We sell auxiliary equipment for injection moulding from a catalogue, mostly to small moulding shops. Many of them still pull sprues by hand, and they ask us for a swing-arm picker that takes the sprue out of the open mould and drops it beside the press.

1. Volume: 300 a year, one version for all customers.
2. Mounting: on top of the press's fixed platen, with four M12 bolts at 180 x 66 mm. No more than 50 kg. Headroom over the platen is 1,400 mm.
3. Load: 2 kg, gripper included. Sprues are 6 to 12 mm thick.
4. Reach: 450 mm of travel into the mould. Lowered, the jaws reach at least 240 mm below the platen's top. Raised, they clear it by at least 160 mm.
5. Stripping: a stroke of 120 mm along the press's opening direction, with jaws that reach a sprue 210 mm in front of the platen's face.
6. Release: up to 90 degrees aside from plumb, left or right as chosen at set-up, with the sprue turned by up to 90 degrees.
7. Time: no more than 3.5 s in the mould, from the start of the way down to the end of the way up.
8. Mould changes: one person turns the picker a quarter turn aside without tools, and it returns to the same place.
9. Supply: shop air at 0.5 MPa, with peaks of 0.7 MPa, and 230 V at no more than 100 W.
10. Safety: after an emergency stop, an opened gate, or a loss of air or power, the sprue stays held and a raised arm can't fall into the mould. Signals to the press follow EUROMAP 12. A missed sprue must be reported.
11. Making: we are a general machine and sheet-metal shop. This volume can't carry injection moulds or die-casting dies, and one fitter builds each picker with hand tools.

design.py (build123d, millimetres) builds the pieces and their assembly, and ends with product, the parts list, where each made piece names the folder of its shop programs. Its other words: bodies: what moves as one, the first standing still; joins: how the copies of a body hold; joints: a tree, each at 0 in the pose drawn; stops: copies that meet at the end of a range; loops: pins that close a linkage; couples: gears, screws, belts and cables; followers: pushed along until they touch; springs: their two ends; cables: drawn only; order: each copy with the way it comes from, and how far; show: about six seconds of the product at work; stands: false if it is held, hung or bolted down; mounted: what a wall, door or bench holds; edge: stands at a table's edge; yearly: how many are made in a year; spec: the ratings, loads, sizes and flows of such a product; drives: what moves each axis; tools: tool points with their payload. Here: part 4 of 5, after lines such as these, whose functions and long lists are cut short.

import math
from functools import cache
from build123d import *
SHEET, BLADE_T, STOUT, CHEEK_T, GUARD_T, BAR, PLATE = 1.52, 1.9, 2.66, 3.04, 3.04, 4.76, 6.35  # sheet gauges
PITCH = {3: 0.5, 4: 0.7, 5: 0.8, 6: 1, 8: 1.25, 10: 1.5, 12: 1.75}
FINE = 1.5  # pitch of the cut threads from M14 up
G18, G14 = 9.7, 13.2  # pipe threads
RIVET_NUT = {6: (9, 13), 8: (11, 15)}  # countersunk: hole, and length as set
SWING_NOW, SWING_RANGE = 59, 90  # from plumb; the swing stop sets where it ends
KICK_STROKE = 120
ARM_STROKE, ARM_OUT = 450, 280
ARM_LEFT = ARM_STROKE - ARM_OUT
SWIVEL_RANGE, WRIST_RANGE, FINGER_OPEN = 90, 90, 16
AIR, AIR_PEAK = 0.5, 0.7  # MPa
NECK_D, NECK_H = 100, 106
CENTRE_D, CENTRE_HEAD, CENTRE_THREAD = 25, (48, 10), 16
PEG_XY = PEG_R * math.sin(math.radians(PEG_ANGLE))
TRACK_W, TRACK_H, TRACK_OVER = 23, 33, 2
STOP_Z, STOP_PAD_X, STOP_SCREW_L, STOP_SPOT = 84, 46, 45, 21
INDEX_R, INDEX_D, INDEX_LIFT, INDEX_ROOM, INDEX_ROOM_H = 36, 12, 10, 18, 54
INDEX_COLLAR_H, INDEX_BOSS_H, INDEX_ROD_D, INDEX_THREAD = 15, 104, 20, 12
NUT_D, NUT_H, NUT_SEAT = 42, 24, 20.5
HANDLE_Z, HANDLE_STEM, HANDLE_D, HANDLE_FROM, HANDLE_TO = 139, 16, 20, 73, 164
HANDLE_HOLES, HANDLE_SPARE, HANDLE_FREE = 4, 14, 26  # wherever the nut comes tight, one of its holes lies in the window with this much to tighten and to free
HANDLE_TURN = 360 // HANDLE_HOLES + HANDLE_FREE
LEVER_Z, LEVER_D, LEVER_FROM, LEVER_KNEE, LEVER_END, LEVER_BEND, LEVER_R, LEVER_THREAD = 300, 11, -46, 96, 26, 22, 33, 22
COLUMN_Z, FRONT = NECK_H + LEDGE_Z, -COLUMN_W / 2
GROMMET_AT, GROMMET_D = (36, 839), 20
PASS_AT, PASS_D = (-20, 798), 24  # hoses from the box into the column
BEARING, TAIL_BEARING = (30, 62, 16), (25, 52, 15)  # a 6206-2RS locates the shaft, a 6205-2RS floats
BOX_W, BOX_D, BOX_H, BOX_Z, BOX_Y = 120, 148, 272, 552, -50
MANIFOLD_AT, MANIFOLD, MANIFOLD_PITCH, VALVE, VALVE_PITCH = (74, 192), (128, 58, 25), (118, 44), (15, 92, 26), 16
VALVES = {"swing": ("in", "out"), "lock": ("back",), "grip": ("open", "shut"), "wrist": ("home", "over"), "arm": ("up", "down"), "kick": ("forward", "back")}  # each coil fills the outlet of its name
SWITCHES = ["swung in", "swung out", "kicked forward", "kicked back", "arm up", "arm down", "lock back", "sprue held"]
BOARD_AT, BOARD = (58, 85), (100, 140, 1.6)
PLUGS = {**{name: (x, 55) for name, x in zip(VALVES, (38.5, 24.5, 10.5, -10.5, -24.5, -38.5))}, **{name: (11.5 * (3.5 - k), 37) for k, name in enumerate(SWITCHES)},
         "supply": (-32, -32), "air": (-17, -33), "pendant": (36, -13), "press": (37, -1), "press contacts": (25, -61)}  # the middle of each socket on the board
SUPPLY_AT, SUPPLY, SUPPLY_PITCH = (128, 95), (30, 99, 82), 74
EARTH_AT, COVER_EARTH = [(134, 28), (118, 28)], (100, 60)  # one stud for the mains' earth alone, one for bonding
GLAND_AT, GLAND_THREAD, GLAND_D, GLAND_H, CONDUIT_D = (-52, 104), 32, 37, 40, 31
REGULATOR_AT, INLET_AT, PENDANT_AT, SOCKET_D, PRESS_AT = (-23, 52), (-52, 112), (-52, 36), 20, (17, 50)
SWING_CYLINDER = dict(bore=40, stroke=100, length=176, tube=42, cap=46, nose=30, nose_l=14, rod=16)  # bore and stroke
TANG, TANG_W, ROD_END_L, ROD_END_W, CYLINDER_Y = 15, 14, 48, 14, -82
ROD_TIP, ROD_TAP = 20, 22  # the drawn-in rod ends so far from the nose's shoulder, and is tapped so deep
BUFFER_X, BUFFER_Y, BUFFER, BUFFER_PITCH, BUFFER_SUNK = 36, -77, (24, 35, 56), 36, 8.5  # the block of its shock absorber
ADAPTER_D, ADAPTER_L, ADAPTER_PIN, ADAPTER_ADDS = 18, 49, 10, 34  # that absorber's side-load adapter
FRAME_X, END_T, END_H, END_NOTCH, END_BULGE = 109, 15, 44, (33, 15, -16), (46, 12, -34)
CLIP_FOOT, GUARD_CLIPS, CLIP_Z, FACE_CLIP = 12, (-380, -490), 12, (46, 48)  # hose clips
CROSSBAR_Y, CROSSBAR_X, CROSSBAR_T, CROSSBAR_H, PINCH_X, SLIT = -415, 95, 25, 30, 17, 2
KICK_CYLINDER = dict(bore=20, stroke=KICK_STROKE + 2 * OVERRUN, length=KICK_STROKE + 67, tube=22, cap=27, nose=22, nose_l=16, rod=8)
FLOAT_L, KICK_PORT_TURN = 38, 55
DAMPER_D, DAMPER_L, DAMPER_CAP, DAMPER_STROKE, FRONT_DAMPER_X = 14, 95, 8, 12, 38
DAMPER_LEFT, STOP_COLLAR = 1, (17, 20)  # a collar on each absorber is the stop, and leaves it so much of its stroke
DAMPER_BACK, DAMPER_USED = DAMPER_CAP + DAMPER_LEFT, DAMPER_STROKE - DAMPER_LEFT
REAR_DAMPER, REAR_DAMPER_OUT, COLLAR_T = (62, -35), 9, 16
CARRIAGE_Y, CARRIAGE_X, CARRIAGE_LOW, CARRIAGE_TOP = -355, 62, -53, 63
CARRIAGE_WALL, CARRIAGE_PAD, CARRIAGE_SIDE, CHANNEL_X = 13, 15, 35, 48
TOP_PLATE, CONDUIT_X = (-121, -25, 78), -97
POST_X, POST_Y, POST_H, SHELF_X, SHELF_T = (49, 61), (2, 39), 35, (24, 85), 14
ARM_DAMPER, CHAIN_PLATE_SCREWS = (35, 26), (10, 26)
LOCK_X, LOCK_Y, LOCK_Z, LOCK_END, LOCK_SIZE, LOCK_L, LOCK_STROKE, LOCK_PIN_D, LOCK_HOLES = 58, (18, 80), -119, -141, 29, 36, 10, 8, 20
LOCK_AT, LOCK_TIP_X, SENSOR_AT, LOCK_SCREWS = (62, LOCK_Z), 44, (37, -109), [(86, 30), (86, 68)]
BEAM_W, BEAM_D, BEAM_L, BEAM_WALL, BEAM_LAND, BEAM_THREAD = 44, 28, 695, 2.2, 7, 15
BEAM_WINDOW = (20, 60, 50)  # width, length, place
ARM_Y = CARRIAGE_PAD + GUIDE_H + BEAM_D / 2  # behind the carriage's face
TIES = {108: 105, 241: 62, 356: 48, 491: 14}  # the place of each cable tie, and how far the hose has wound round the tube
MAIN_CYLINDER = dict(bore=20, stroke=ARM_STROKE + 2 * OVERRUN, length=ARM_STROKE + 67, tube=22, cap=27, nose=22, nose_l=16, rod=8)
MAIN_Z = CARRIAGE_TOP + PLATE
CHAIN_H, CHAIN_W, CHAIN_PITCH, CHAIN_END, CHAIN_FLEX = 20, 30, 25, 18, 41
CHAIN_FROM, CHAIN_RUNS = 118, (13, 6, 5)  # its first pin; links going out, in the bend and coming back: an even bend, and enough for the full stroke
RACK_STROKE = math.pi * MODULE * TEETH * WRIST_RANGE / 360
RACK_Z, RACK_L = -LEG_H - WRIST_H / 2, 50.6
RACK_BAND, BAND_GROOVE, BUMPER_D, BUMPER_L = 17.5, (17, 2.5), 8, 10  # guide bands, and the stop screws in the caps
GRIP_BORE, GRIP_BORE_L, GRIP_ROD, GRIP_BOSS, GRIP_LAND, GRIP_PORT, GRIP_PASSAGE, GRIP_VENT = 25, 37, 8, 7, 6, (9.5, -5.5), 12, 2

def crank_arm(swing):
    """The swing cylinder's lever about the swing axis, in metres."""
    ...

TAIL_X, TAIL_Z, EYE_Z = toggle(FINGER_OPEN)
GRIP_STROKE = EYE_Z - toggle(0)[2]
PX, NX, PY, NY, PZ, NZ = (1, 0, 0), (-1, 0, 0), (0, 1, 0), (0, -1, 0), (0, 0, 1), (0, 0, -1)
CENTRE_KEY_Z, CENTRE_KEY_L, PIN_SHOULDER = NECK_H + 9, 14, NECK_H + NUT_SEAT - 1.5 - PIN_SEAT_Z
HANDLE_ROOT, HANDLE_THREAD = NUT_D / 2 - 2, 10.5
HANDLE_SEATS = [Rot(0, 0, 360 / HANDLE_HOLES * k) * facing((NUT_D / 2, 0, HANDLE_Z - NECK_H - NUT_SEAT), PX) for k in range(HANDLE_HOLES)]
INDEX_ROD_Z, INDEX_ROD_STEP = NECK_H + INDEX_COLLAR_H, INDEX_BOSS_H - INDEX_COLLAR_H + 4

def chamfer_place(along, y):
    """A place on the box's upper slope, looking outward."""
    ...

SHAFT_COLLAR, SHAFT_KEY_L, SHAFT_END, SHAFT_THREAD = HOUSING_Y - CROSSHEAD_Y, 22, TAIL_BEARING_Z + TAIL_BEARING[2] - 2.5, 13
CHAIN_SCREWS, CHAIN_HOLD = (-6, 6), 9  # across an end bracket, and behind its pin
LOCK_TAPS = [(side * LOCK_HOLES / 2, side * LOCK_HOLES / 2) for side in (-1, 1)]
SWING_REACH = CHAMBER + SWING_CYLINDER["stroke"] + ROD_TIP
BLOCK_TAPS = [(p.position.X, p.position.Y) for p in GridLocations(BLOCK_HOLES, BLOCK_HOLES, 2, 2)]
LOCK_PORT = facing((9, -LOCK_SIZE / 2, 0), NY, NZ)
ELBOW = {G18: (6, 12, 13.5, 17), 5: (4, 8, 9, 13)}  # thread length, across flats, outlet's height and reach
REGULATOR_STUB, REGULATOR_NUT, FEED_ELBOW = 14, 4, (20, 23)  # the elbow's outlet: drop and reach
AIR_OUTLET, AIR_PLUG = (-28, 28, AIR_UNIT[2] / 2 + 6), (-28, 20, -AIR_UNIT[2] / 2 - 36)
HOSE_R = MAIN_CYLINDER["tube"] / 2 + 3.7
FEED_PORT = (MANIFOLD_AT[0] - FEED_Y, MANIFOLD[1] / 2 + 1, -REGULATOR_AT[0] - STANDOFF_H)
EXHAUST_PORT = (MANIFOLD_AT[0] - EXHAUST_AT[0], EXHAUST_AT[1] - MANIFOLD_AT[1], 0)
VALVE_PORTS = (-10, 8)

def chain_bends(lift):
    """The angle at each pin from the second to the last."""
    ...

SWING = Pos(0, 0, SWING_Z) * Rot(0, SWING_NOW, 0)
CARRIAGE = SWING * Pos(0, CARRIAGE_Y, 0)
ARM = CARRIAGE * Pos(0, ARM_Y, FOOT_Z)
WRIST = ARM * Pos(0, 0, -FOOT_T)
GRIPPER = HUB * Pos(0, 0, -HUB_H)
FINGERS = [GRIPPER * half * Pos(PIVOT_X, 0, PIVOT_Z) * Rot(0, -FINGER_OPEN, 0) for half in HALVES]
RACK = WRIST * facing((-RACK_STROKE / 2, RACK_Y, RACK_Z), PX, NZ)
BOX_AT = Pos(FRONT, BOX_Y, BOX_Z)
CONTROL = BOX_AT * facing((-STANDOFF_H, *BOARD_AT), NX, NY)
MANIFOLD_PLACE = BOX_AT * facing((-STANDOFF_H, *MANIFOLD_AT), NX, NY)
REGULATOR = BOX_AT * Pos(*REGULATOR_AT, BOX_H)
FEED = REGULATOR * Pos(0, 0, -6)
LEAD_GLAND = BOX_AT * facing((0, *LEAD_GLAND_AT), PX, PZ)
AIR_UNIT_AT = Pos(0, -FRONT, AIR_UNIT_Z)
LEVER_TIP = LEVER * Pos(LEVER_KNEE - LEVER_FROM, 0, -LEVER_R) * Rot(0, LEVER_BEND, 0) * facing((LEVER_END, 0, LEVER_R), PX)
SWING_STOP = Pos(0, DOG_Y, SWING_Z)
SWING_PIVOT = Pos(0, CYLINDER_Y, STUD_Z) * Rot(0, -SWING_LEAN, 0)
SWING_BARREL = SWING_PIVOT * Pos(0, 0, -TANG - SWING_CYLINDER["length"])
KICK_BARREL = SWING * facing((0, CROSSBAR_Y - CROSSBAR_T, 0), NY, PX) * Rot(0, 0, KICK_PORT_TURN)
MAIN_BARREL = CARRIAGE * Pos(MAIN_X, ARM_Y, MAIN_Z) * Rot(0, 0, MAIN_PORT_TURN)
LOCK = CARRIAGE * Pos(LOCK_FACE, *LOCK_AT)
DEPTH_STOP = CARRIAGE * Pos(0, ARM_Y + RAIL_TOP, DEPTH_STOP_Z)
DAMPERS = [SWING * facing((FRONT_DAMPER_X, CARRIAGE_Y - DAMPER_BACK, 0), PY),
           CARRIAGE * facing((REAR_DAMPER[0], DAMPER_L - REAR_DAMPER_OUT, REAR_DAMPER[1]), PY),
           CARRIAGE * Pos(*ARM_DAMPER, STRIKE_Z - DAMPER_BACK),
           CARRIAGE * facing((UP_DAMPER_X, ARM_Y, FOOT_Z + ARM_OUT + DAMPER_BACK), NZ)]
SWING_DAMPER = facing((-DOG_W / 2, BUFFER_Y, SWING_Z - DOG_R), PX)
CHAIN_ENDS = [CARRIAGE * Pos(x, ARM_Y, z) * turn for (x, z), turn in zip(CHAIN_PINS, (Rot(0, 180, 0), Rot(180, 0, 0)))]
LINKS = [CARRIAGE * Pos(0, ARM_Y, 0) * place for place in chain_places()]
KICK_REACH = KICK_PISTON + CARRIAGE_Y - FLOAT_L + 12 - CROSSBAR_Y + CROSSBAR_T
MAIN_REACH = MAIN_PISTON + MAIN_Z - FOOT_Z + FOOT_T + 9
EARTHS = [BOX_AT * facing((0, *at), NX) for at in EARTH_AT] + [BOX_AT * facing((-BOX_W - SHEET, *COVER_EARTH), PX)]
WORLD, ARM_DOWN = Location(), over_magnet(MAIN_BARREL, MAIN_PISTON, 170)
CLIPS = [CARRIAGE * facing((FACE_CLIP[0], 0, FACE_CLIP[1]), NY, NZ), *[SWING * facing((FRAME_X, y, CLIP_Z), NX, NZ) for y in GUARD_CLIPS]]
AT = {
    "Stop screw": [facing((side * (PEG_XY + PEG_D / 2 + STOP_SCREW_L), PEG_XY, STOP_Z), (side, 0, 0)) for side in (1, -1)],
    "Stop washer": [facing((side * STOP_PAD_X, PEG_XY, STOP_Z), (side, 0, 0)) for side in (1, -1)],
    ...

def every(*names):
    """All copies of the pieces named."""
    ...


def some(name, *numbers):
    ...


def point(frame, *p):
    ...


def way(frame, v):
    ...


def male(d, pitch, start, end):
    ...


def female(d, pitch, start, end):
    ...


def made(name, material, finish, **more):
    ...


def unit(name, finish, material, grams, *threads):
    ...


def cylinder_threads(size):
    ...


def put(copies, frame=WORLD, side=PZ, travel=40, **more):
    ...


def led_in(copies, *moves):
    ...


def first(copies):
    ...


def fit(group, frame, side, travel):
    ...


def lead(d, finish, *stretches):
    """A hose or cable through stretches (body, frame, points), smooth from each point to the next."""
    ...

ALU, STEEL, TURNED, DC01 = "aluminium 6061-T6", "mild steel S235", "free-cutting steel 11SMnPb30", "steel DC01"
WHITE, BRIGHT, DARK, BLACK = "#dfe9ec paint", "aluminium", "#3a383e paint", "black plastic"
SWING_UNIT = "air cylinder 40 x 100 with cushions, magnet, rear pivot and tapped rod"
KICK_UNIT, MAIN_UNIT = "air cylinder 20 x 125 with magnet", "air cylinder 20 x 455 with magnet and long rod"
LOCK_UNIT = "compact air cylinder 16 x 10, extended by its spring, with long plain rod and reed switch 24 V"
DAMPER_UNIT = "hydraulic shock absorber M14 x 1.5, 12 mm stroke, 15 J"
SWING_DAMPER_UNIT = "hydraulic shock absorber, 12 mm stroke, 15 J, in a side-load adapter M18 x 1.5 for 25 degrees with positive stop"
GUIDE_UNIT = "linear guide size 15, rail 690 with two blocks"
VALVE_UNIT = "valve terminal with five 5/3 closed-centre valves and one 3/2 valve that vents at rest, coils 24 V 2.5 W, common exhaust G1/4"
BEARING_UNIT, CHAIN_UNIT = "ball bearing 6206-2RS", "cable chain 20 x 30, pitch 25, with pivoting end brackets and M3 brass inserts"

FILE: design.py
CAP_SCREWS = {"Column screw": "M4x12", "Yellow bracket screw": "M6x20", "Manifold screw": "M4x30", "Crosshead screw": "M8x30", "Rod screw": "M8x25", "Pinch screw": "M6x30",
              "Block screw": "M4x16", "Cross plate screw": "M5x16", "Cylinder plate screw": "M5x16", "Post screw": "M5x40", "Lock bracket screw": "M5x12", "Rail screw": "M4x16",
              "Tail screw": "M5x16", "Depth stop screw": "M6x30", "Wrist screw": "M5x16", "Wrist cap screw": "M4x12", "Collar screw": "M5x12", "Hub screw": "M4x20", "Switch screw": "M3x10",
              "Wrist bolt": "M4x40", "Finger screw": "M4x10", "Air unit screw": "M6x55", "Buffer screw": "M8x40", "Swing stop screw": "M8x25", "Crank screw": "M6x16"}
BUTTON_SCREWS = {"Column cap screw": "M3x6", "Chassis screw": "M6x16", "Cover screw": "M5x6", "Board screw": "M3x6", "Supply screw": "M3x6", "Housing screw": "M6x25", "Guard screw": "M5x12",
                 "Chain plate screw": "M4x10", "Chain screw": "M3x6", "Lock screw": "M4x20", "Rod guide screw": "M4x8", "Cheek screw": "M4x10", "Blade screw": "M4x12", "Clip screw": "M3x6", "Face clip screw": "M3x8"}
DARK_STANDARD = {"Stop screw": "ISO4026 M10x45", "Stop washer": "ISO7089 M10", "Stop nut": "ISO4032 M10", "End plate screw": "ISO10642 M8x30", "Foot screw": "ISO10642 M5x20", "Hub set screw": "ISO4026 M5x10",
                 "Damper nut": "ISO4035 M14x1.5", "Pivot pin": "ISO2338 4x22", "Kick rod nut": "ISO4035 M8", "Switch nut": "ISO4035 M8x1",
                 **{name: "ISO4762 " + size for name, size in CAP_SCREWS.items()}, **{name: "ISO7380 " + size for name, size in BUTTON_SCREWS.items()}}
STANDARD = {"Stop peg": "ISO2338 20x50", "Clinch nut": "CLINCH M5", "Manifold standoff": "STANDOFF M4x8", "Board standoff": "STANDOFF M3x8", "Earth stud": "STUD M4x12", "Earth nut": "ISO4032 M4",
            "Stud washer": "ISO7089 M12", "Stud nut": "ISO7040 M12", "Rod end nut": "ISO4035 M10", "Pivot clip": "DIN6799 8", "Main rod nut": "ISO4035 M8", "Link pin": "ISO2338 4x14",
            "Face seal": "ORING 21x1.5", "Piston seal": "ORING 16.5x2", "Wrist bearing outer": "BEARING 6901", "Wrist bearing inner": "BEARING 6901",
            "Hub seal": "ORING 26x1.5", "Tail bearing outer": "BEARING 6205", "Tail bearing inner": "BEARING 6205", "Lead gland": "GLAND M12"}
G18_ELBOW = unit("push-in elbow with flow control G1/8 x 6", BLACK, "PBT-GF30", 18, male(G18, 0.907, (0, 0, 0), (0, 0, -6)))
CHAIN_BRACKET = unit(CHAIN_UNIT, "#26252c plastic", "PA6-GF30", 7, *[female(3, 0.5, (CHAIN_H / 2, y, CHAIN_HOLD), (CHAIN_H / 2 - 3.5, y, CHAIN_HOLD)) for y in CHAIN_SCREWS])
REED = lambda tube: unit(f"reed switch 24 V on a spring clip for a {tube} mm tube, with two-core lead", "#d8d4c8 plastic", "PA6", 12)
SET_NUT = lambda d: unit(f"countersunk knurled rivet nut M{d}", "zinc steel", STEEL, 0.75 * d, female(d, PITCH[d], (0, 0, 0), (0, 0, -RIVET_NUT[d][1]))) | {"set": True}

PIECES = {
    **made("Pedestal", "cast iron", WHITE, threads=[female(10, 1.5, (side * STOP_PAD_X, PEG_XY, STOP_Z), (side * (PEG_XY + TRACK_W / 2), PEG_XY, STOP_Z)) for side in (-1, 1)]),
    **made("Swivel", "aluminium A356", WHITE),
    **made("Centre pin", "steel C45", "blackened steel", threads=[male(CENTRE_THREAD, FINE, (0, 0, PIN_SHOULDER), (0, 0, PIN_SHOULDER + NUT_H))]),
    **made("Lever nut", TURNED, "zinc steel", threads=[female(CENTRE_THREAD, FINE, (0, 0, NUT_H), (0, 0, 0)), *[female(10, 1.5, point(at, 0, 0, -2), point(at, 0, 0, -11)) for at in HANDLE_SEATS]]),
    **made("Handle", TURNED, "chrome", threads=[male(10, 1.5, (0, 0, 0), (0, 0, -HANDLE_THREAD))]),
    **made("Index nose", "steel C45", "blackened steel", threads=[female(8, 1.25, (0, 0, INDEX_COLLAR_H), (0, 0, INDEX_COLLAR_H - INDEX_THREAD))]),
    **made("Index rod", TURNED, "blackened steel", threads=[male(8, 1.25, (0, 0, 0), (0, 0, -10)), female(12, 1.75, (10, 0, LEVER_Z - INDEX_ROD_Z), (-10, 0, LEVER_Z - INDEX_ROD_Z))]),
    **made("Index lever", STEEL, "chrome", threads=[male(12, 1.75, (LEVER_THREAD, 0, 0), (0, 0, 0))]),
    **made("Index spring", "spring steel", "steel"), **made("Gripper spring", "spring steel", "steel"),
    **made("Rod guide", "acetal (POM)", "white plastic"), **made("Lock guide", "brass C360", "nickel"),
    **made("Column", STEEL, WHITE), **made("Column cap", DC01, WHITE), **made("Yellow bracket", STEEL, "#e0a514 paint"),
    **made("Box chassis", DC01, WHITE), **made("Box cover", DC01, WHITE), **made("Control board", "FR4", "green plastic"),
    **made("Bearing housing", ALU, BRIGHT), **made("Bearing spacer", STEEL, "steel"),
    **made("Swing shaft", "steel C45", "steel", threads=[male(TAIL_BEARING[0], FINE, (0, 0, SHAFT_END), (0, 0, SHAFT_END + SHAFT_THREAD))]),
    **made("Cylinder stud", "steel C45", "blackened steel"), **made("Crank pin", "steel C45", "blackened steel"),
    **made("Swing stop", "steel C45", "blackened steel"),
    **made("Buffer block", ALU, BRIGHT, threads=[female(ADAPTER_D, FINE, *[(side * BUFFER[0] / 2, BUFFER_Y - FRONT, 0) for side in (-1, 1)])]),
    **made("Crosshead", ALU, BRIGHT), **made("Kick rod", "hardened shaft steel", "chrome"), **made("End plate", ALU, DARK),
    **made("Crossbar", ALU, BRIGHT, threads=[female(DAMPER_D, FINE, (FRONT_DAMPER_X, 0, 0), (FRONT_DAMPER_X, -CROSSBAR_T, 0))]),
    **made("Rear stop", ALU, BRIGHT), **made("Guard", "aluminium 5052-H32", "#84858f paint"),
    **made("Carriage", "aluminium A356", WHITE, threads=[female(DAMPER_D, FINE, *[(REAR_DAMPER[0], y, REAR_DAMPER[1]) for y in (0, CARRIAGE_SIDE)])]),
    **made("Damper post", ALU, BRIGHT, threads=[female(DAMPER_D, FINE, (*ARM_DAMPER, POST_H), (*ARM_DAMPER, POST_H - SHELF_T))]),
    **made("Lock bracket", STEEL, "zinc steel", threads=[female(8, 1, (LOCK_X, *SENSOR_AT), (LOCK_X + BAR, *SENSOR_AT))]),
    **made("Cross plate", ALU, BRIGHT), **made("Cylinder plate", ALU, BRIGHT), **made("Chain plate", STEEL, DARK),
    **made("Beam", "aluminium 6063-T6", BRIGHT), **made("Foot plate", ALU, BRIGHT), **made("Tail bracket", STEEL, "zinc steel"), **made("Depth stop", ALU, "#77746c paint"),
    **made("Wrist housing", ALU, "#5e5b58 hard anodised aluminium"), **made("Wrist cap", ALU, "#5e5b58 paint"), **made("Wrist piston", "stainless steel 303", "stainless steel"),
    **made("Wrist pinion", "alloy steel 42CrMo4", "steel"), **made("Wrist collar", TURNED, "blackened steel"),
    **made("Gripper hub", ALU, "#26252b paint"), **made("Gripper body", ALU, BRIGHT), **made("Gripper piston", "stainless steel 303", "stainless steel"),
    **made("Cheek", STEEL, "#e3d2b4 paint"), **made("Guide blade", "stainless spring steel 301", "stainless steel"), **made("Toggle link", "steel C45", "blackened steel"),
    **made("Finger", "alloy steel 42CrMo4", "zinc steel"), **made("Finger bar", ALU, BRIGHT), **made("Finger tip", "alloy steel 42CrMo4", "blackened steel"),
    **{name: {"bought": size, "finish": "blackened steel"} for name, size in DARK_STANDARD.items()},
    **{name: {"bought": size} for name, size in STANDARD.items()},
    "Centre key": unit("parallel key DIN 6885 A 8x7x14", "steel", "steel C45", 5),
    "Shaft key": unit("parallel key DIN 6885 A 8x7x22", "steel", "steel C45", 9),
    "Lever cap": unit("push-on end cap 11 mm", "black rubber", "rubber NBR", 2),
    "Knob": unit("long-head socket bolt M10, class 8.8, with knurled plastic cap", BLACK, "bolt steel 23MnB4", 105, male(10, 1.5, (0, 0, 0), (0, 0, -17))),
    "Grommet": unit("rubber grommet for a 20 mm hole", "black rubber", "rubber NBR", 2),
    "Box grommet": unit("rubber grommet for a 24 mm hole", "black rubber", "rubber NBR", 3),
    "Beam grommet": unit("oval rubber grommet for a 20 x 60 mm slot", "black rubber", "rubber NBR", 3),
    "Hose clip": unit("screw-on hose clip 13 x 10", BLACK, "PA6", 1),
    "Rivet nut": SET_NUT(6), "Buffer rivet nut": SET_NUT(8),
    "Air unit": unit("air service unit G1/4: 5 um filter with water trap, pressure switch set to 0.35 MPa, soft-start dump valve 24 V 2.5 W", "#c9ccd0 plastic", ALU, 450),
    "Silencer": unit("exhaust silencer G1/4 with long neck", "#c9ccd0 plastic", "HDPE", 10, male(G14, 1.337, (0, 0, 0), (0, 0, -8))),
    "Feed elbow": unit("swivelling push-in elbow, inside thread G1/4 x 8", BLACK, "PBT-GF30", 25, female(G14, 1.337, (0, 0, 0), (0, 0, -10))),
    "Lead gland nut": unit("gland lock nut M12 x 1.5", BLACK, "PA6", 1, female(12, FINE, (0, 0, 0), (0, 0, 5))),
    "Manifold": unit(VALVE_UNIT, BRIGHT, ALU, 330, female(G14, 1.337, EXHAUST_PORT, (*EXHAUST_PORT[:2], 11))), "Valve": unit(VALVE_UNIT, "#c9ccd0 plastic", ALU, 85),
    "Power supply": unit("enclosed power supply 230 V to 24 V 2.2 A 50 W", BRIGHT, ALU, 230, *[female(3, 0.5, (0, s * SUPPLY_PITCH / 2, 0), (0, s * SUPPLY_PITCH / 2, 6)) for s in (-1, 1)]),
    "Earth tag": unit("ring terminal M4", "zinc steel", "copper", 0.4), "Earth lock washer": unit("toothed lock washer DIN 6797 A 4.3", "zinc steel", "spring steel", 0.1),
    "Mains inlet": unit("snap-in mains inlet IEC C14 250 V with 1 A fuse", BLACK, "PA6 V0", 20),
    "Pendant socket": unit("keyed panel socket M20, 10 poles", "zinc steel", "zinc", 25, male(SOCKET_D, 1, (0, 0, 0), (0, 0, -14))),
    "Press socket": unit("keyed panel socket M20, 15 poles, 250 V, with cap", BLACK, "PA6-GF30", 30, male(SOCKET_D, 1, (0, 0, 0), (0, 0, -14))),
    "Socket nut": unit("panel nut M20 x 1", "zinc steel", "brass C360", 6, female(SOCKET_D, 1, (0, 0, 0), (0, 0, 4))),
    "Regulator": unit("air regulator G1/4 with gauge, 0.05 to 0.85 MPa", BLACK, ALU, 240, male(G14, 1.337, (0, 0, 0), (0, 0, -REGULATOR_STUB))),
    "Regulator nut": unit("lock nut G1/4", "brass", "brass C360", 5, female(G14, 1.337, (0, 0, 0), (0, 0, REGULATOR_NUT))),
    "Gland": unit("conduit gland M32 x 1.5", BLACK, "PA6", 22, male(GLAND_THREAD, FINE, (0, 0, 0), (0, 0, -13))),
    "Gland nut": unit("gland lock nut M32 x 1.5", BLACK, "PA6", 4, female(GLAND_THREAD, FINE, (0, 0, 0), (0, 0, 6))),
    "Swing bearing outer": unit(BEARING_UNIT, "steel", "bearing steel 100Cr6", 135), "Swing bearing inner": unit(BEARING_UNIT, "steel", "bearing steel 100Cr6", 65),
    "Housing circlip": unit("internal circlip DIN 472 62 x 2", "blackened steel", "spring steel", 11) | {"flexible": True},
    "Shaft nut": unit("self-locking shaft nut KM5 M25 x 1.5", "steel", "steel C45", 28, female(TAIL_BEARING[0], FINE, (0, 0, 0), (0, 0, 7))),
    "Swing cylinder": unit(SWING_UNIT, "stainless steel", "stainless steel 304", 560, *cylinder_threads(SWING_CYLINDER)[:2]),
    "Swing rod": unit(SWING_UNIT, "chrome", "steel C45", 260, female(10, PITCH[10], (0, 0, -SWING_REACH), (0, 0, ROD_TAP - SWING_REACH))),
    "Rod end": unit("spherical rod end, outside thread M10, 10 mm bore", "zinc steel", "steel C45", 56, male(10, PITCH[10], (0, 0, ROD_END_L - 29), (0, 0, ROD_END_L))),
    "Kick cylinder": unit(KICK_UNIT, "stainless steel", "stainless steel 304", 170, *cylinder_threads(KICK_CYLINDER)),
    "Kick piston rod": unit(KICK_UNIT, "chrome", "steel C45", 90, male(8, 1.25, (0, 0, 22 - KICK_REACH), (0, 0, -KICK_REACH))),
    "Main cylinder": unit(MAIN_UNIT, "chrome", "stainless steel 304", 330, *cylinder_threads(MAIN_CYLINDER)),
    "Main rod": unit(MAIN_UNIT, "chrome", "steel C45", 270, male(8, 1.25, (0, 0, 26 - MAIN_REACH), (0, 0, -MAIN_REACH))),
    "Nose nut": unit("cylinder nose nut M22 x 1.5", "zinc steel", STEEL, 14, female(22, FINE, (0, 0, 0), (0, 0, 7))),
    "Floating joint": unit("floating rod joint M8", "zinc steel", "steel C45", 60, male(8, 1.25, (0, 0, 0), (0, 0, -12)), female(8, 1.25, (0, 0, FLOAT_L), (0, 0, FLOAT_L - 15))),
    "Swing elbow": G18_ELBOW, "Kick elbow": G18_ELBOW, "Main elbow": G18_ELBOW,
    "Small elbow": unit("push-in elbow M5 x 4", BLACK, "PBT-GF30", 5, male(5, 0.8, (0, 0, 0), (0, 0, -4))),
    "Wrist elbow": unit("push-in elbow with flow control M5 x 4", BLACK, "PBT-GF30", 8, male(5, 0.8, (0, 0, 0), (0, 0, -4))),
    "Wrist bumper": unit("self-locking stop screw M8 x 10 with urethane tip and an all-round nylon patch that seals its thread", "blackened steel", "steel C45", 3, male(BUMPER_D, PITCH[8], (0, 0, 1.5), (0, 0, BUMPER_L))),
    "Guide band": unit("split piston guide band 20 x 17 x 2.4", "#6b5a45 plastic", "PTFE", 0.5) | {"flexible": True},
    "Gripper seal": unit("low-friction pneumatic lip seal 25 x 19", "black rubber", "rubber NBR", 0.5),
    "Rod bush": unit("wrapped plain bearing 8 x 10 x 20, lined with PTFE", "steel", STEEL, 4),
    "Gripper magnet": unit("ring magnet 20 x 10 x 3, axial", "nickel", "NdFeB", 5),
    "Swing switch": REED(SWING_CYLINDER["tube"]), "Kick switch": REED(KICK_CYLINDER["tube"]), "Arm down switch": REED(MAIN_CYLINDER["tube"]),
    "Damper": unit(DAMPER_UNIT, "zinc steel", "steel C45", 80, male(DAMPER_D, FINE, (0, 0, 0), (0, 0, -DAMPER_L))), "Damper plunger": unit(DAMPER_UNIT, BLACK, "steel C45", 8),
    "Stop collar": unit("self-locking stop collar M14 x 1.5", "blackened steel", "steel C45", 12, female(DAMPER_D, FINE, (0, 0, 0), (0, 0, STOP_COLLAR[1]))),
    "Swing damper": unit(SWING_DAMPER_UNIT, "zinc steel", "steel C45", 135, male(ADAPTER_D, FINE, (0, 0, 0), (0, 0, -ADAPTER_L))),
    "Swing plunger": unit(SWING_DAMPER_UNIT, "steel", "steel C45", 20),
    "Swing damper nut": unit("lock nut M18 x 1.5", "blackened steel", "steel C45", 12, female(ADAPTER_D, FINE, (0, 0, 0), (0, 0, 6))),
    "Bushing": unit("linear ball bushing LM20UU", "blackened steel", "bearing steel 100Cr6", 87),
    "Circlip": unit("internal circlip DIN 472 32 x 1.2", "blackened steel", "spring steel", 2) | {"flexible": True},
    "Guide block": unit(GUIDE_UNIT, "steel", "bearing steel 100Cr6", 150, *[female(4, 0.7, (x, 0, z), (x, 7, z)) for x, z in BLOCK_TAPS]),
    "Rail": unit(GUIDE_UNIT, "steel", "bearing steel 100Cr6", 850),
    "Chain link": unit(CHAIN_UNIT, "#26252c plastic", "PA6-GF30", 7), "Chain foot": CHAIN_BRACKET, "Chain head": CHAIN_BRACKET,
    "Lock cylinder": unit(LOCK_UNIT, BRIGHT, ALU, 70, *[female(4, 0.7, (0, y, z), (9, y, z)) for y, z in LOCK_TAPS], female(5, 0.8, point(LOCK_PORT, 0, 0, 0), point(LOCK_PORT, 0, 0, -5))),
    "Lock pin": unit(LOCK_UNIT, "chrome", "steel C45", 22), "Lock switch": unit(LOCK_UNIT, BLACK, "PA6", 2),
    "Arm up switch": unit("inductive proximity switch M8 x 1, 24 V, 1.5 mm on all metals", "nickel", "brass C360", 15, male(8, 1, (0, 0, 0), (0, 0, 34))),
    "Gripper switch": unit("magnetic cylinder switch 8 x 8 x 75 with slots, 24 V, on over 4 mm, repeats within 0.1 mm, with three-core lead", BLACK, "PBT-GF30", 12),
    "Cable tie": unit("cable tie 4.6 mm", BLACK, "PA6", 1) | {"flexible": True},
}

BODIES = {
    "base": every("Pedestal", "Stop screw", "Stop washer", "Stop nut"),
    "column": every("Centre pin", "Centre key", "Swivel", "Stop peg", "Column", "Column cap", "Column cap screw", "Knob", "Column screw", "Yellow bracket", "Yellow bracket screw", "Grommet",
                    "Box chassis", "Box cover", "Chassis screw", "Clinch nut", "Cover screw", "Box grommet", "Manifold standoff", "Manifold", "Valve", "Manifold screw", "Board standoff",
                    "Control board", "Board screw", "Power supply", "Supply screw", "Earth stud", "Earth tag", "Earth lock washer", "Earth nut", "Mains inlet", "Pendant socket", "Press socket", "Socket nut", "Regulator",
                    "Regulator nut", "Gland-1", "Gland nut-1", "Bearing housing", "Housing screw", "Swing bearing outer", "Cylinder stud", "Stud washer", "Stud nut", "Pivot clip-1", "Index spring",
                    "Rivet nut", "Buffer rivet nut", "Buffer block", "Buffer screw", "Swing damper", "Swing damper nut", "Housing circlip", "Tail bearing outer", "Rod guide", "Rod guide screw",
                    "Air unit", "Air unit screw", "Feed elbow", "Silencer", "Lead gland", "Lead gland nut"),
    "clamp lever": every("Lever nut", "Handle"),
    "index pin": every("Index nose", "Index rod", "Index lever", "Lever cap"),
    "swing cylinder": every("Swing cylinder", "Swing elbow", "Swing switch"),
    "swing rod": every("Swing rod", "Rod end", "Rod end nut"),
    "kick frame": every("Swing bearing inner", "Swing shaft", "Bearing spacer", "Shaft nut", "Shaft key", "Pivot clip-2", "Crosshead", "Crank pin", "Crosshead screw", "Kick rod", "Rod screw", "End plate",
                        "End plate screw", "Guard", "Guard screw", "Crossbar", "Rear stop", "Pinch screw", "Kick cylinder", "Kick elbow", "Kick switch", "Damper-1", "Damper nut-1",
                        "Crank screw", "Hose clip-2", "Hose clip-3", "Clip screw", "Tail bearing inner", "Stop collar-1"),
    "swing stop": every("Swing stop", "Swing stop screw"),
    "carriage": every("Carriage", "Kick piston rod", "Floating joint", "Kick rod nut", "Damper-2", "Damper-3", "Damper nut-2", "Damper nut-3", "Bushing", "Circlip", "Guide block", "Block screw",
                      "Cross plate", "Cross plate screw", "Cylinder plate", "Cylinder plate screw", "Gland-2", "Gland nut-2", "Damper post", "Post screw", "Chain plate", "Chain plate screw", "Chain foot",
                      "Chain screw-1", "Chain screw-2", "Lock bracket", "Lock bracket screw", "Lock cylinder", "Lock screw", "Small elbow-1", "Arm up switch", "Switch nut", "Main cylinder", "Nose nut",
                      "Main elbow", "Arm down switch", "Cable tie", "Hose clip-1", "Face clip screw", "Lock guide", "Lock switch", "Damper-4", *some("Damper nut", 4, 5), *some("Stop collar", 2, 3, 4)),
    "front plunger": ["Damper plunger-1"], "rear plunger": ["Damper plunger-2"], "arm plunger": ["Damper plunger-3"], "up plunger": ["Damper plunger-4"],
    "swing plunger": every("Swing plunger"),
    "lock pin": every("Lock pin"),
    "arm": every("Beam", "Beam grommet", "Rail", "Rail screw", "Foot plate", "Foot screw", "Main rod", "Main rod nut", "Tail bracket", "Tail screw", "Chain head", "Chain screw-3", "Chain screw-4", "Wrist housing", "Wrist screw",
                 "Wrist bolt", "Wrist cap", "Wrist cap screw", "Face seal", "Wrist elbow", "Wrist bumper", "Wrist bearing outer"),
    "depth stop": every("Depth stop", "Depth stop screw"),
    **{f"chain {k}": [copy] for k, copy in enumerate(every("Chain link"), 1)},
    "wrist rack": every("Wrist piston", "Piston seal", "Guide band"),
    "gripper": every("Wrist pinion", "Wrist bearing inner", "Wrist collar", "Collar screw", "Gripper hub", "Hub set screw", "Hub screw", "Gripper body", "Hub seal", "Rod bush", "Small elbow-2", "Gripper spring",
                     "Cheek", "Cheek screw", "Guide blade", "Blade screw", "Pivot pin", "Gripper switch", "Switch screw"),
    "gripper piston": every("Gripper piston", "Gripper seal", "Gripper magnet", "Link pin-3"),
    "right link": ["Toggle link-1"], "left link": ["Toggle link-2"],
    "right finger": ["Finger-1", "Finger bar-1", "Finger tip-1", "Link pin-1", *some("Finger screw", 1, 2, 3, 4)],
    "left finger": ["Finger-2", "Finger bar-2", "Finger tip-2", "Link pin-2", *some("Finger screw", 5, 6, 7, 8)],
}


def joint(name, kind, on, moves, frame, at, axis, **more):
    return {"name": name, "type": kind, "on": on, "moves": moves, "at": point(frame, *at), "axis": way(frame, axis), **more}


def push(bore, pressure=AIR):
    return round(pressure * math.pi * bore**2 / 4)


def arm_at(at):
    pins = enumerate(zip(chain_bends(-at), chain_bends(0)), 1)
    return {"arm": at, **{f"chain {k}": round(now - drawn, 2) for k, (now, drawn) in pins if k not in (sum(CHAIN_RUNS[:2]), sum(CHAIN_RUNS))}}


ORIGIN = (0, 0, 0)
CRANK_ARM = min(crank_arm(0), crank_arm(SWING_RANGE))  # the least of the swing
SEAL_DRAG, LIP_DRAG, GRIP_RETURN, LOCK_RETURN = 20, 8, 55, 15  # N: one O-ring and the lip seal, greased, and the two return springs at their shortest
RACK_END, GRIP_END = round(RACK_STROKE, 2), round(GRIP_STROKE, 2)

JOINTS = [
    joint("swivel", "hinge", "base", "column", WORLD, (0, 0, NECK_H), PZ, range=[0, SWIVEL_RANGE], after={"clamp": HANDLE_FREE, "index": INDEX_LIFT}, holds_by=["Index nose-1", "Pedestal-1"]),
    joint("clamp", "screw", "column", "clamp lever", WORLD, (0, 0, HANDLE_Z), PZ, pitch=FINE, range=[0, HANDLE_TURN]),  # tight at 0, with 14 degrees to spare; the window ends its turn
    joint("index", "slide", "column", "index pin", WORLD, (-INDEX_R, 0, INDEX_ROD_Z), PZ, range=[0, INDEX_LIFT]),
    joint("swing", "hinge", "column", "kick frame", SWING, ORIGIN, PY, range=[-SWING_NOW, SWING_RANGE - SWING_NOW], after={"swing stop": SWING_NOW - SWING_RANGE}),
    joint("swing stop", "hinge", "kick frame", "swing stop", SWING_STOP, ORIGIN, PY, range=[-66, SWING_NOW], after={"swing": -SWING_NOW}, holds_by=["Swing stop-1", "Swing shaft-1"]),
    joint("swing plunger", "slide", "column", "swing plunger", SWING_DAMPER, ORIGIN, PZ, range=[0, DAMPER_USED]),
    joint("swing cylinder", "hinge", "column", "swing cylinder", SWING_PIVOT, ORIGIN, PY),
    joint("swing rod", "slide", "swing cylinder", "swing rod", SWING_BARREL, ORIGIN, NZ),
    joint("kick", "slide", "kick frame", "carriage", CARRIAGE, ORIGIN, PY, range=[0, KICK_STROKE]),
    joint("front plunger", "slide", "kick frame", "front plunger", DAMPERS[0], ORIGIN, PZ, range=[0, DAMPER_USED]),
    joint("rear plunger", "slide", "carriage", "rear plunger", DAMPERS[1], ORIGIN, PZ, range=[-DAMPER_USED, 0]),
    joint("arm plunger", "slide", "carriage", "arm plunger", DAMPERS[2], ORIGIN, PZ, range=[0, DAMPER_USED]),
    joint("up plunger", "slide", "carriage", "up plunger", DAMPERS[3], ORIGIN, PZ, range=[-DAMPER_USED, 0]),
    joint("drop lock", "slide", "carriage", "lock pin", LOCK, ORIGIN, PX, range=[0, LOCK_STROKE]),
    joint("arm", "slide", "carriage", "arm", CARRIAGE, (0, ARM_Y, 0), NZ, range=[-ARM_OUT, ARM_LEFT], after={"drop lock": LOCK_STROKE, "depth stop": ARM_LEFT}),
    joint("depth stop", "slide", "arm", "depth stop", DEPTH_STOP, ORIGIN, PZ, range=[-ARM_OUT, ARM_LEFT], after={"swing": 0, "drop lock": LOCK_STROKE, **arm_at(-ARM_OUT)}, holds_by=["Depth stop-1", "Rail-1"]),
    joint("wrist", "hinge", "arm", "gripper", WRIST, (0, 0, RACK_Z), PZ),
    joint("wrist piston", "slide", "arm", "wrist rack", RACK, ORIGIN, PZ, range=[0, RACK_END]),
    joint("grip", "slide", "gripper", "gripper piston", GRIPPER, (0, 0, -GRIP_BOSS), NZ, range=[0, GRIP_END]),
    joint("right finger", "hinge", "gripper", "right finger", FINGERS[0], ORIGIN, PY),
    joint("left finger", "hinge", "gripper", "left finger", FINGERS[1], ORIGIN, PY),

    joint("right link", "hinge", "gripper piston", "right link", GRIPPER, (0, 0, EYE_Z), PY),
    joint("left link", "hinge", "gripper piston", "left link", GRIPPER, (0, 0, EYE_Z), PY),
    *[joint(f"chain {k}", "hinge", f"chain {k + 1}" if k < len(LINKS) else "arm", f"chain {k}", LINKS[k - 1], (0, 0, CHAIN_PITCH), NY, limp=True,
            range=[round(end - bend, 1) for end in (-CHAIN_FLEX, CHAIN_FLEX)]) for k, bend in reversed(list(enumerate(chain_bends(0), 1)))],
]


def arm_stroke(start, end, swing, seconds=0.6, steps=5):
    moves = [{"move": {"swing": swing, **arm_at(start + (end - start) * (k + 1) / steps)}, "seconds": seconds / steps, "steady": True} for k in range(steps)]
    return [{"move": {"drop lock": LOCK_STROKE}, "seconds": 0.06}, *moves, {"move": {"drop lock": 0}, "seconds": 0.06}]


OUT_OF_BOX, EARTH_PARTS = (-BOX_W - 20, 0, 0), ("Earth tag", "Earth lock washer", "Earth nut")
ORDER = [
    first("Pedestal"),
    put("Centre pin", side=NZ, travel=160), put("Centre key", side=PX, travel=20),
    {"group": "swivel", "steps": [first("Swivel"), put("Stop peg", side=NZ), put("Index rod", travel=140), put("Index spring", side=NZ, travel=70), put("Index nose", side=NZ)]},
    fit("swivel", WORLD, PZ, 80),
    *[put(f"{name}-{k}", side=side, travel=70) for k, side in ((1, PX), (2, NX)) for name in ("Stop screw", "Stop washer", "Stop nut")],
    put("Lever nut", travel=130), put("Handle", side=PX),  # the nut is run down first; the handle goes into whichever hole will lie in the window
    {"group": "column", "steps": [
        first("Column"), put(some("Rivet nut", 1, 2, 3, 4), side=NY), put("Buffer rivet nut", side=NY), put(some("Rivet nut", 5, 6, 7, 8), side=NX), put(some("Rivet nut", 9, 10), side=PY),
        put("Rod guide", side=NX), put("Rod guide screw", side=NX)]},
    fit("column", WORLD, PZ, 300),
    put("Column screw", side=NY), put("Yellow bracket", side=NY, travel=60), put("Yellow bracket screw", side=NY), put("Knob", side=NY),
    put("Index lever", side=PX, travel=130), put("Lever cap", LEVER_TIP),
    {"group": "buffer", "steps": [first("Buffer block"), put("Swing damper, Swing plunger", side=NX, travel=60), put("Swing damper nut", side=NX, travel=90)]},
    fit("buffer", WORLD, NY, 40), put("Buffer screw", side=NY),
    {"group": "spindle", "steps": [
        first("Bearing housing"),
        {"group": "shaft", "steps": [first("Swing shaft"), put("Swing bearing outer, Swing bearing inner", side=PY, travel=140)]},
        fit("shaft", WORLD, NY, 150), put("Housing circlip", side=NY, travel=80), put("Bearing spacer", side=PY, travel=130),
        put("Tail bearing outer, Tail bearing inner", side=PY), put("Shaft nut", side=PY), put("Shaft key", SWING, PZ, 15)]},
    fit("spindle", WORLD, NY, 150), put("Housing screw", side=NY),
    {"group": "swing stop", "steps": [first("Swing stop"), put("Swing stop screw", side=NX)]},
    fit("swing stop", WORLD, NY, 70),
    put("Cylinder stud", side=NY, travel=150), put("Stud washer", side=PY), put("Stud nut", side=PY), put("Grommet", side=NY),
    {"group": "chassis", "steps": [
        first("Box chassis"), led_in("Clinch nut-1", (0, 4, 0), OUT_OF_BOX), led_in("Clinch nut-2, Clinch nut-3", (0, -4, 0), OUT_OF_BOX),
        put("Manifold standoff, Board standoff, Earth stud-1, Earth stud-2", side=PX, travel=20), *[led_in(f"{name}-1, {name}-2", (-20, 0, 0), (0, 0, 40), OUT_OF_BOX) for name in EARTH_PARTS],
        put("Gland-1"), led_in("Gland nut-1", (0, 0, -70), OUT_OF_BOX), put("Regulator"), led_in("Regulator nut", (0, 0, -70), OUT_OF_BOX),
        led_in("Feed elbow", (0, 0, -70), OUT_OF_BOX), put("Lead gland", side=PX), led_in("Lead gland nut", (-20, 0, 0), (0, 0, -60), OUT_OF_BOX),
        put("Mains inlet", side=NZ), put("Pendant socket", side=NZ), led_in("Socket nut-1", (0, 0, 70), OUT_OF_BOX),
        put("Press socket", side=(-1, 0, 1)), led_in("Socket nut-2", (14, 0, -14), (0, 0, -40), OUT_OF_BOX)]},
    fit("chassis", WORLD, NX, 40), put("Chassis screw", side=NX, travel=140), led_in("Box grommet", (-8, 0, 0), (0, 0, -50), OUT_OF_BOX),
    put("Column cap", travel=60), put("Column cap screw-1", side=NY), put("Column cap screw-2", side=PY),
    led_in("Control board", (-4, 0, 0), (0, 0, 35), OUT_OF_BOX), put("Board screw", side=NX, travel=140),
    led_in("Manifold, Valve", (-30, 0, 0), (0, 0, -12), OUT_OF_BOX), put("Manifold screw", side=NX, travel=140), put("Power supply", side=NX, travel=140), put("Supply screw", side=PX),
    put("Silencer", side=PX, travel=30), put("Air unit", side=PY), put("Air unit screw", side=PY, travel=60),
    {"group": "cover", "steps": [first("Box cover"), put("Earth stud-3", side=NX, travel=20), *[put(f"{name}-3", side=PX, travel=130) for name in EARTH_PARTS]]},
    fit("cover", WORLD, NX, 130), put("Cover screw-1", side=NY), put("Cover screw-2, Cover screw-3", side=PY),
    {"group": "swing drive", "steps": [
        first("Swing cylinder, Swing rod"),
        {"group": "rod end", "steps": [first("Rod end"), put("Rod end nut", SWING_BARREL)]},
        fit("rod end", SWING_BARREL, NZ, 40), put("Swing switch", AT["Swing switch"][0], PX),
        put("Swing elbow", SWING_BARREL, PX)]},
    fit("swing drive", WORLD, NY, 40), put("Pivot clip-1", side=PX, travel=20),
    {"group": "crosshead", "steps": [first("Crosshead"), put("Crank pin", side=PY), put("Crank screw", side=NY), put("Kick rod", side=NY), put("Rod screw", side=PY)]},
    fit("crosshead", WORLD, NY, 50), put("Crosshead screw", SWING, PX), put("Pivot clip-2", side=PX, travel=20),
    put("Rear stop", side=NY, travel=460), put("Pinch screw-1", SWING),
    {"group": "carriage", "steps": [
        first("Carriage"), put("Bushing-1, Bushing-2", side=NY, travel=60), put("Bushing-3, Bushing-4", side=PY, travel=60), put("Circlip-1, Circlip-2", side=NY), put("Circlip-3, Circlip-4", side=PY),
        {"group": "beam", "steps": [first("Beam"), put("Beam grommet", side=PY), put("Rail, Guide block", side=NY), put(some("Rail screw", 1, 2, 3, 4, 5, 6, 9, 10, 11, 12), side=NY),
                                    put(some("Rail screw", 7, 8), side=NY, aside={copy: [130 * c for c in way(SWING, PZ)] for copy in every("Guide block")})]},
        fit("beam", WORLD, PY, 100), put("Block screw", side=NY), put("Floating joint", side=NY), put("Hose clip-1", side=NY), put("Face clip screw", side=NY),
        put("Damper-2, Damper plunger-2", side=PY, travel=110), put("Damper nut-2", side=NY), put("Stop collar-2", side=PY),
        {"group": "cross plate", "steps": [
            first("Cross plate"), put("Damper-4, Damper plunger-4", SWING, travel=80), put("Damper nut-4", SWING, NZ, 70), put("Damper nut-5", SWING, travel=70), put("Stop collar-4", SWING, NZ),
            {"group": "drop lock", "steps": [
                first("Lock bracket"), put("Lock guide", SWING, PX), put("Lock cylinder, Lock pin, Lock switch", SWING, PX, 60), put("Lock screw", SWING, NX),
                put("Arm up switch", SWING, PX, 50), put("Switch nut", SWING, PX, 50), put("Small elbow-1", side=NY, travel=8)]},
            fit("drop lock", SWING, NZ, 30), put("Lock bracket screw", SWING)]},
        fit("cross plate", SWING, NZ, 340), put("Cross plate screw", SWING, NZ),
        {"group": "post", "steps": [first("Damper post"), put("Chain plate", SWING, PX), put("Chain plate screw", SWING, PX)]},
        fit("post", SWING, PZ, 30), put("Post screw", SWING, travel=50), put("Damper-3, Damper plunger-3", SWING, travel=110), put("Damper nut-3", SWING), put("Stop collar-3", SWING),
        {"group": "depth stop", "steps": [first("Depth stop"), put("Depth stop screw", SWING, NX)]},
        fit("depth stop", SWING, PZ, 220),
        put("Tail bracket", SWING), put("Tail screw", SWING),
        {"group": "main cylinder", "steps": [
            first("Cylinder plate"), put("Gland-2", SWING), put("Gland nut-2", SWING, NZ), put("Main cylinder, Main rod", SWING, travel=490), put("Nose nut", SWING, NZ, 480),
            put("Main rod nut-1", SWING, NZ), put("Arm down switch", ARM_DOWN, PX), {"put": every("Cable tie"), "in_place": "tied"}]},
        fit("main cylinder", WORLD, PY, 100), put("Cylinder plate screw", SWING), put("Main elbow", MAIN_BARREL, PX),
        put("Foot plate", SWING, NZ), put("Foot screw", SWING, NZ), put("Main rod nut-2", SWING, NZ),
        put("Chain foot, Chain head", side=PY),
        *[{"put": every("Chain link")[k::2], "in_place": "opened"} for k in (0, 1)],  # the chain comes whole, and is bent into place
        put("Chain screw-1, Chain screw-2", SWING, NX, 10), put("Chain screw-3, Chain screw-4", SWING, PX, 10)]},
    fit("carriage", WORLD, NY, 320),
    {"group": "crossbar", "steps": [
        first("Crossbar"), put("Damper-1, Damper plunger-1", side=NY, travel=110), put("Damper nut-1", side=NY), put("Stop collar-1", side=PY),
        put("Kick cylinder, Kick piston rod", side=NY, travel=80), put("Kick rod nut", side=PY)]},
    fit("crossbar", WORLD, NY, 200), put("Kick switch", AT["Kick switch"][0], PX), put("Kick elbow", KICK_BARREL, PX), put("Pinch screw-2, Pinch screw-3", SWING),
    {"put": ["End plate-1"], "path": [[0, -8, 0], [60 * c for c in way(SWING, NZ)]]}, put("End plate screw", side=NY),
    {"group": "guard", "steps": [first("Guard"), put("Hose clip-2, Hose clip-3", SWING, NX), put("Clip screw", SWING, NX)]},
    fit("guard", SWING, PX, 40), put("Guard screw", SWING, PX),
    {"group": "wrist", "steps": [
        first("Wrist housing"),
        {"group": "rack", "steps": [first("Wrist piston"), put("Guide band-1", SWING, NX, 15), put("Guide band-2", SWING, PX, 15), put("Piston seal-1", SWING, NX, 15)]},
        fit("rack", SWING, NX, 70),
        # The second O-ring goes on while the piston stands out at the far end, so that neither crosses the pinion's window
        put("Piston seal-2", SWING, PX, 35, aside={copy: [18 * c for c in way(SWING, PX)] for copy in every("Wrist piston", "Guide band", "Piston seal-1")}),
        put("Wrist pinion", SWING, NZ, 60), put("Wrist bearing outer-1, Wrist bearing inner-1", SWING), put("Wrist bearing outer-2, Wrist bearing inner-2", SWING, NZ),
        put("Wrist collar", SWING), put("Collar screw", SWING), put("Face seal-1", SWING, PX), put("Face seal-2", SWING, NX), put("Wrist cap-1", SWING, PX), put("Wrist cap-2", SWING, NX),
        put(some("Wrist cap screw", 1, 2, 3, 4), SWING, PX), put(some("Wrist cap screw", 5, 6, 7, 8), SWING, NX), put("Wrist bumper-1", SWING, PX), put("Wrist bumper-2", SWING, NX),
        put("Wrist elbow", side=PY)]},
    fit("wrist", SWING, NZ, 40), put("Wrist bolt", SWING, NZ, 60), put("Wrist screw", SWING, travel=20),
    {"group": "gripper", "steps": [
        first("Gripper body"), put("Rod bush", SWING, travel=70), put("Gripper spring", SWING),
        {"group": "gripper piston", "steps": [first("Gripper piston"), put("Gripper seal", SWING, travel=20), put("Gripper magnet", SWING, travel=20)]},
        fit("gripper piston", SWING, PZ, 80), put("Hub seal", SWING), put("Gripper hub", SWING), put("Hub screw", SWING),
        put("Link pin-3", side=NY), put("Toggle link-1", side=NY), put("Toggle link-2", side=PY),
        *[step for k, side in enumerate((PY, NY)) for step in (
            {"group": f"finger {k + 1}", "steps": [first(f"Finger-{k + 1}"), put(f"Link pin-{k + 1}", FINGERS[k], NY), put(f"Finger bar-{k + 1}", FINGERS[k], PX), put(f"Finger tip-{k + 1}", FINGERS[k], NX),
                                                    put(some("Finger screw", *range(4 * k + 1, 4 * k + 5)), FINGERS[k], PX)]},
            fit(f"finger {k + 1}", WORLD, side, 30))],
        put("Cheek-1", side=NY), put("Cheek screw", side=NY), put("Cheek-2", side=PY), put("Guide blade", side=PY), put("Blade screw", side=PY), put("Pivot pin", side=NY),
        put("Gripper switch", SWING, PX), put("Switch screw", SWING, PX), put("Small elbow-2", side=PY)]},
    fit("gripper", SWING, NZ, 30), put("Hub set screw", side=PY),
]

GLAND_FOOT, GLAND_HEAD = AT["Gland"]
ARCH = [("column", Vector(p)) for p in (*[point(GLAND_FOOT, 0, 0, z) for z in (-14, 12, 45)], (-94, 40, 953), (-43, 5, 1020), (36, -50, 1037))] + \
       [("carriage", Vector(p)) for p in ((119, -115, 1002), (163, -205, 880), (125, -270, 757), *[point(GLAND_HEAD, 0, 0, z) for z in (45, 12, -14)])]
SWING_LOOP = [(62, -84, 833), (83, -88, 810)]
HOSE, WIRE, EARTH = "black rubber", "#2c2c30 plastic", "#9bb820 plastic"


def in_conduit(u, y):
    """The stretch through the conduit, so far off its middle."""
    stretches = []
    for k, (body, at) in enumerate(ARCH):
        ahead = Vector(PZ) if k < 3 else Vector(way(SWING, NZ)) if k > len(ARCH) - 4 else (ARCH[k + 1][1] - ARCH[k - 1][1]).normalized()
        across = ahead.cross(Vector(PY)).normalized()
        stretches.append((body, WORLD, tuple(at + across * u + across.cross(ahead) * y)))
    return stretches


def valve_port(name, outlet, d):
    """From a valve's outlet, turning upward."""
    port = VALVES[name].index(outlet)
    y, r = VALVE_PORTS[port], 3 * d + (10 if port == 0 else 1)
    return "column", AT["Valve"][list(VALVES).index(name)], (0, y, VALVE[2] + 7), (0, y, VALVE[2] + 9), (0, y + r, VALVE[2] + 9 + r)


def plug(name, *more):
    """From a socket on the board."""
    return "column", CONTROL * Pos(*PLUGS[name], BOARD[2]), (0, 0, 1), (0, 0, 10), *more


def onto_tag(stud, side):
    (y, z), lean = EARTH_AT[stud], math.radians(45 * side)
    return "column", BOX_AT, *[(x, y + r * math.sin(lean), z + r * math.cos(lean)) for x, r in ((-7, 6.5), (-2, 4.4))]


def past_valves(name, y):
    return plug(name, (0, 0, 60)), ("column", BOX_AT, (-100, y, 165), (-98, y, 205))


def into_elbow(body, place, thread):
    _, _, height, reach = ELBOW[thread]
    return body, place, (reach + 3, 0, height), (reach - 1, 0, height)


def to_carriage(start, u, y):
    """From the box through the conduit; the last point is under the carriage's gland."""
    return *start, *in_conduit(u, y)


def behind_beam(u, y, z):
    """From under the gland round the back of the beam to the chain's foot."""
    return "carriage", CARRIAGE, (CONDUIT_X + u + 6, ARM_Y + y + 24, z), (-50, 97, z), (44, 97, z), (89, 80, z + 14)


def through_arm(y):
    """Through the chain and the beam, and out of its window."""
    chain = [(f"chain {k + 1}", LINKS[k], (0, y, CHAIN_PITCH / 2)) for k in range(len(LINKS))]
    return (("carriage", CHAIN_ENDS[0], (0, y, CHAIN_END + 6), (0, y, CHAIN_HOLD)), *chain, ("arm", CHAIN_ENDS[1], (-1, -y, CHAIN_HOLD)),
            ("arm", ARM, (-7.5, y, BEAM_L - 10), (-7.5, y, BEAM_L - 60), (y, 2, BEAM_L - 200), (y, 2, BEAM_L - 220), (y, 2, 110), (y, 2, 90), (y, BEAM_D / 2 - 1, BEAM_WINDOW[2]), (y, 25, 10)))


def through_column(a, b):
    """From the box's grommet to the loop in front of the column."""
    (y, z), (x, top) = PASS_AT, GROMMET_AT
    return (("column", Pos(0, a, b), (FRONT - 12, y, z), (FRONT + 12, y, z)), ("column", Pos(a, 0, b), (4, -4, z + 10), (30, -14, top - 14), (x, FRONT + 14, top), (x, FRONT - 3, top)),
            ("column", Pos(a, 0, b), (x + 5, FRONT - 17, top)), ("column", Pos(0.7 * b, a, 0.7 * b), *SWING_LOOP))


def across_face(gap):
    """From under the gland across the carriage's face to the drop lock."""
    return "carriage", CARRIAGE * Pos(gap, 0, gap), (-95, 28, 36), (-82, 2, 32), (-62, -8, 26), (-47, -6, 6), (-39, -5, -14), (-27, -5, -39), (-4, -5, -51), (30, -5, -53), (66, -5, -55), (92, -3, -74)


def up_main_cylinder():
    """The hose under the cable ties."""
    marks = [*TIES.items(), (MAIN_Z + MAIN_CYLINDER["length"] - 62, 4)]
    spots = [(z0 + (z1 - z0) * t, math.radians(a0 + (a1 - a0) * t)) for (z0, a0), (z1, a1) in zip(marks, marks[1:]) for t in ((0, 0.33, 0.67) if z1 - z0 > 60 else (0,))]
    return "carriage", MAIN_BARREL, *[(HOSE_R * math.cos(a), HOSE_R * math.sin(a), z - MAIN_Z) for z, a in spots]


def kick_loop(layer, lane, start):
    """From under the gland through the clip on the carriage's face, round a bight that rolls along the guard, and in behind the end plate."""
    out, x, r, z = 4.7 + layer, FRAME_X - 7.8 + layer, 24 + 3.2 * lane, CLIP_Z + 24
    bight = CARRIAGE_Y + KICK_STROKE + 20
    return (("carriage", CARRIAGE * Pos(0, -layer, 3.2 * lane), start, (-88, -2, 37), (-60, -8, 46), (0, -5, FACE_CLIP[1])), ("carriage", CLIPS[0], (-3.2 * lane, -5, out), (-3.2 * lane, 5, out)),
            ("carriage", CARRIAGE, (x - 24, -out, z + r - 7), (x, 16, z + r)), ("kick frame", SWING, (x, bight, z + r), (x, bight + r, z), (x, bight, z - r), (x, bight - 40, z - r)),
            ("kick frame", SWING, *[(x, y + end, z - r) for y in GUARD_CLIPS for end in (5, -5)], (x - 9, -528 - layer, 23 - 3.2 * lane), (64, -544 - layer, 21 - 3.2 * lane)))


SUPPLY_STRIP = BOX_AT * Pos(0, SUPPLY_AT[0] + SUPPLY[0] / 4, SUPPLY_AT[1] - SUPPLY[1] / 2 + 14)
INLET = BOX_AT * Pos(*INLET_AT, 22)

# Mains: 230 V, 1 A fuse in the inlet's live pole -> power supply; earth -> a stud of its own in the chassis. A second stud bonds the supply, its 0 V and the cover.
# 24 V, 2.2 A from the power supply -> board, fused at 2 A: eleven valve coils of 0.1 A and three relays, each on a 0.5 A transistor; the dump valve, 0.1 A;
# eight switches and two press signals of 9 mA on optocouplers; pendant 0.2 A. 5 V, 0.5 A from the board's converter: controller and RS-485 line to the pendant.
# Stop: two force-guided relays in series feed all valve coils and the dump valve. The pendant's stop button, the press's emergency stop, its gate and the pressure switch each drop them,
# and only the reset button picks them up again. The press's lead takes the press socket to its EUROMAP 12 plug; "mould area free" needs the arm up or swung out, by wire.
# Air: filter, pressure switch and dump valve behind the column -> regulator, 0.5 MPa -> valve terminal -> two hoses each to swing, kick, arm and wrist, throttled where the air leaves the cylinder,
# and one each to gripper and drop lock, which return by their springs; the gripper's other outlet is plugged. All exhaust leaves the box by one silencer.
# With the coils dead, the five 5/3 valves close both outlets: each axis stops where it is, the grip stays, and the supply is dumped. The lock's valve vents, so its pin is out
# except during a stroke of the arm. A failing supply stops the picker at 0.35 MPa; the loaded arm would only sink below 0.21 MPa.
# The arm reaches either shock absorber with 6.4 J at most, and its cylinder adds 2 J.
CABLES = [
    lead(CONDUIT_D, "#1e1e22 plastic", *in_conduit(0, 0)[1:-1]),
    *[lead(2.5, colour, ("column", INLET, (x, 6, -1), (x, 6, 2)), ("column", SUPPLY_STRIP, (INLET_AT[0] + x - 4, 0, -8), (INLET_AT[0] + x - 4, 0, 1))) for x, colour in ((-7, "brown plastic"), (7, "blue plastic"))],
    lead(2.5, EARTH, ("column", INLET, (0, 0, -1), (0, 0, 2), (12, 4, 14), (34, 14, 14)), onto_tag(0, -1)),
    lead(2.5, EARTH, ("column", SUPPLY_STRIP, (-44, 0, 1), (-44, 0, -8), (-32, -12, -22)), onto_tag(1, 1)),
    lead(2.5, EARTH, ("column", EARTHS[2], (0, -4, 2), (0, -5, 7)), ("column", BOX_AT, (-98, 96, 56), (-92, 60, 60), (-88, 56, 40), (-62, 86, 32), (-40, 108, 33), (-20, 113, 34)), onto_tag(1, -1)),  # its loop lets the cover come off
    lead(2.5, EARTH, ("column", SUPPLY_STRIP, (-26, 0, 1), (-26, 0, -8), (-18, -8, -20)), onto_tag(1, 0)),
    *[lead(2.5, colour, ("column", SUPPLY_STRIP, (x, 0, 1), (x, 0, -10), (x, -14, -22), (x - 4, -32, -19)), ("column", CONTROL * Pos(*PLUGS["supply"], BOARD[2]), (side, 0, 12), (side, 0, 1)))
      for x, side, colour in ((-38, -2, "red plastic"), (-32, 2, "black plastic"))],
    lead(6, WIRE, plug("pendant", (0, 0, 20)), ("column", BOX_AT, (-52, 30, 50), (*PENDANT_AT, 24), (*PENDANT_AT, 13))),
    lead(5, WIRE, plug("press", (0, 0, 50)), ("column", BOX_AT, (-104, 36, 130), (-108, 41, 190), (-72, 41, 222)), ("column", BOX_AT * chamfer_place(*PRESS_AT), (-3.5, 0, -22), (-3.5, 0, -13))),
    lead(6, WIRE, plug("press contacts", (0, 0, 20)), ("column", BOX_AT, (-54, 44, 44), (-104, 50, 100), (-108, 50, 190), (-72, 48, 222)), ("column", BOX_AT * chamfer_place(*PRESS_AT), (3.5, 0, -22), (3.5, 0, -13))),
    lead(5, WIRE, plug("air", (0, 0, 40)), ("column", BOX_AT, (-74, 90, 105), (-74, 105, 152), (-70, 128, 200), (-54, 135, 238)), ("column", LEAD_GLAND, (0, 0, -18), (0, 0, -9), (0, 0, 21), (0, 0, 25)),
         ("column", AIR_UNIT_AT, (6, 44, 100), (10, 58, 20), (4, 54, -50), (-14, 36, -82), (*AIR_PLUG[:2], AIR_PLUG[2] - 8), (*AIR_PLUG[:2], AIR_PLUG[2] + 1))),
    *[lead(2.5, WIRE, plug(name), ("column", place, (4, -VALVE[1] / 2 - 4, 12), (4, 1 - VALVE[1] / 2, 12))) for name, place in zip(VALVES, AT["Valve"])],
    lead(8, HOSE, ("column", AIR_UNIT_AT, (*AIR_OUTLET[:2], AIR_OUTLET[2] - 1), (*AIR_OUTLET[:2], AIR_OUTLET[2] + 3), (-24, 44, 76), (-32, 54, 124)), ("column", REGULATOR, (10, 84, 17), (0, 44, 18), (0, 28, 18))),
    lead(8, "blue plastic", ("column", FEED, (0, FEED_ELBOW[1] - 1, -FEED_ELBOW[0]), (0, 44, -FEED_ELBOW[0]), (0, 47, -FEED_ELBOW[0])),
         ("column", MANIFOLD_PLACE * Pos(*FEED_PORT), (0, 1, 0), (0, -1, 0))),

    lead(6, HOSE, valve_port("swing", "in", 6), ("column", BOX_AT, (-70, 33, 244)), *through_column(0, 3.5), ("swing cylinder", SWING_BARREL, (78, -5, 104), (60, -3, 76), (38, 0, 48)),
         into_elbow("swing cylinder", AT["Swing elbow"][0], G18)),
    lead(6, HOSE, valve_port("swing", "out", 6), ("column", BOX_AT, (-64, 33, 238)), *through_column(0, -3.5), ("swing cylinder", SWING_BARREL, (73, -4, 113), (54, -1, 94), (35, 0, 113)),
         into_elbow("swing cylinder", AT["Swing elbow"][1], G18)),
    *[lead(3, WIRE, *past_valves(name, 22), ("column", BOX_AT, (-66, 24, 240)), *through_column(side, 0), ("swing cylinder", SWING_BARREL, (72, side - 6, 104)),
           ("swing cylinder", place, (42, 2, -41), (26, 0, -30), (25, 0, -18))) for name, side, place in zip(SWITCHES, (5.5, -5.5), AT["Swing switch"])],
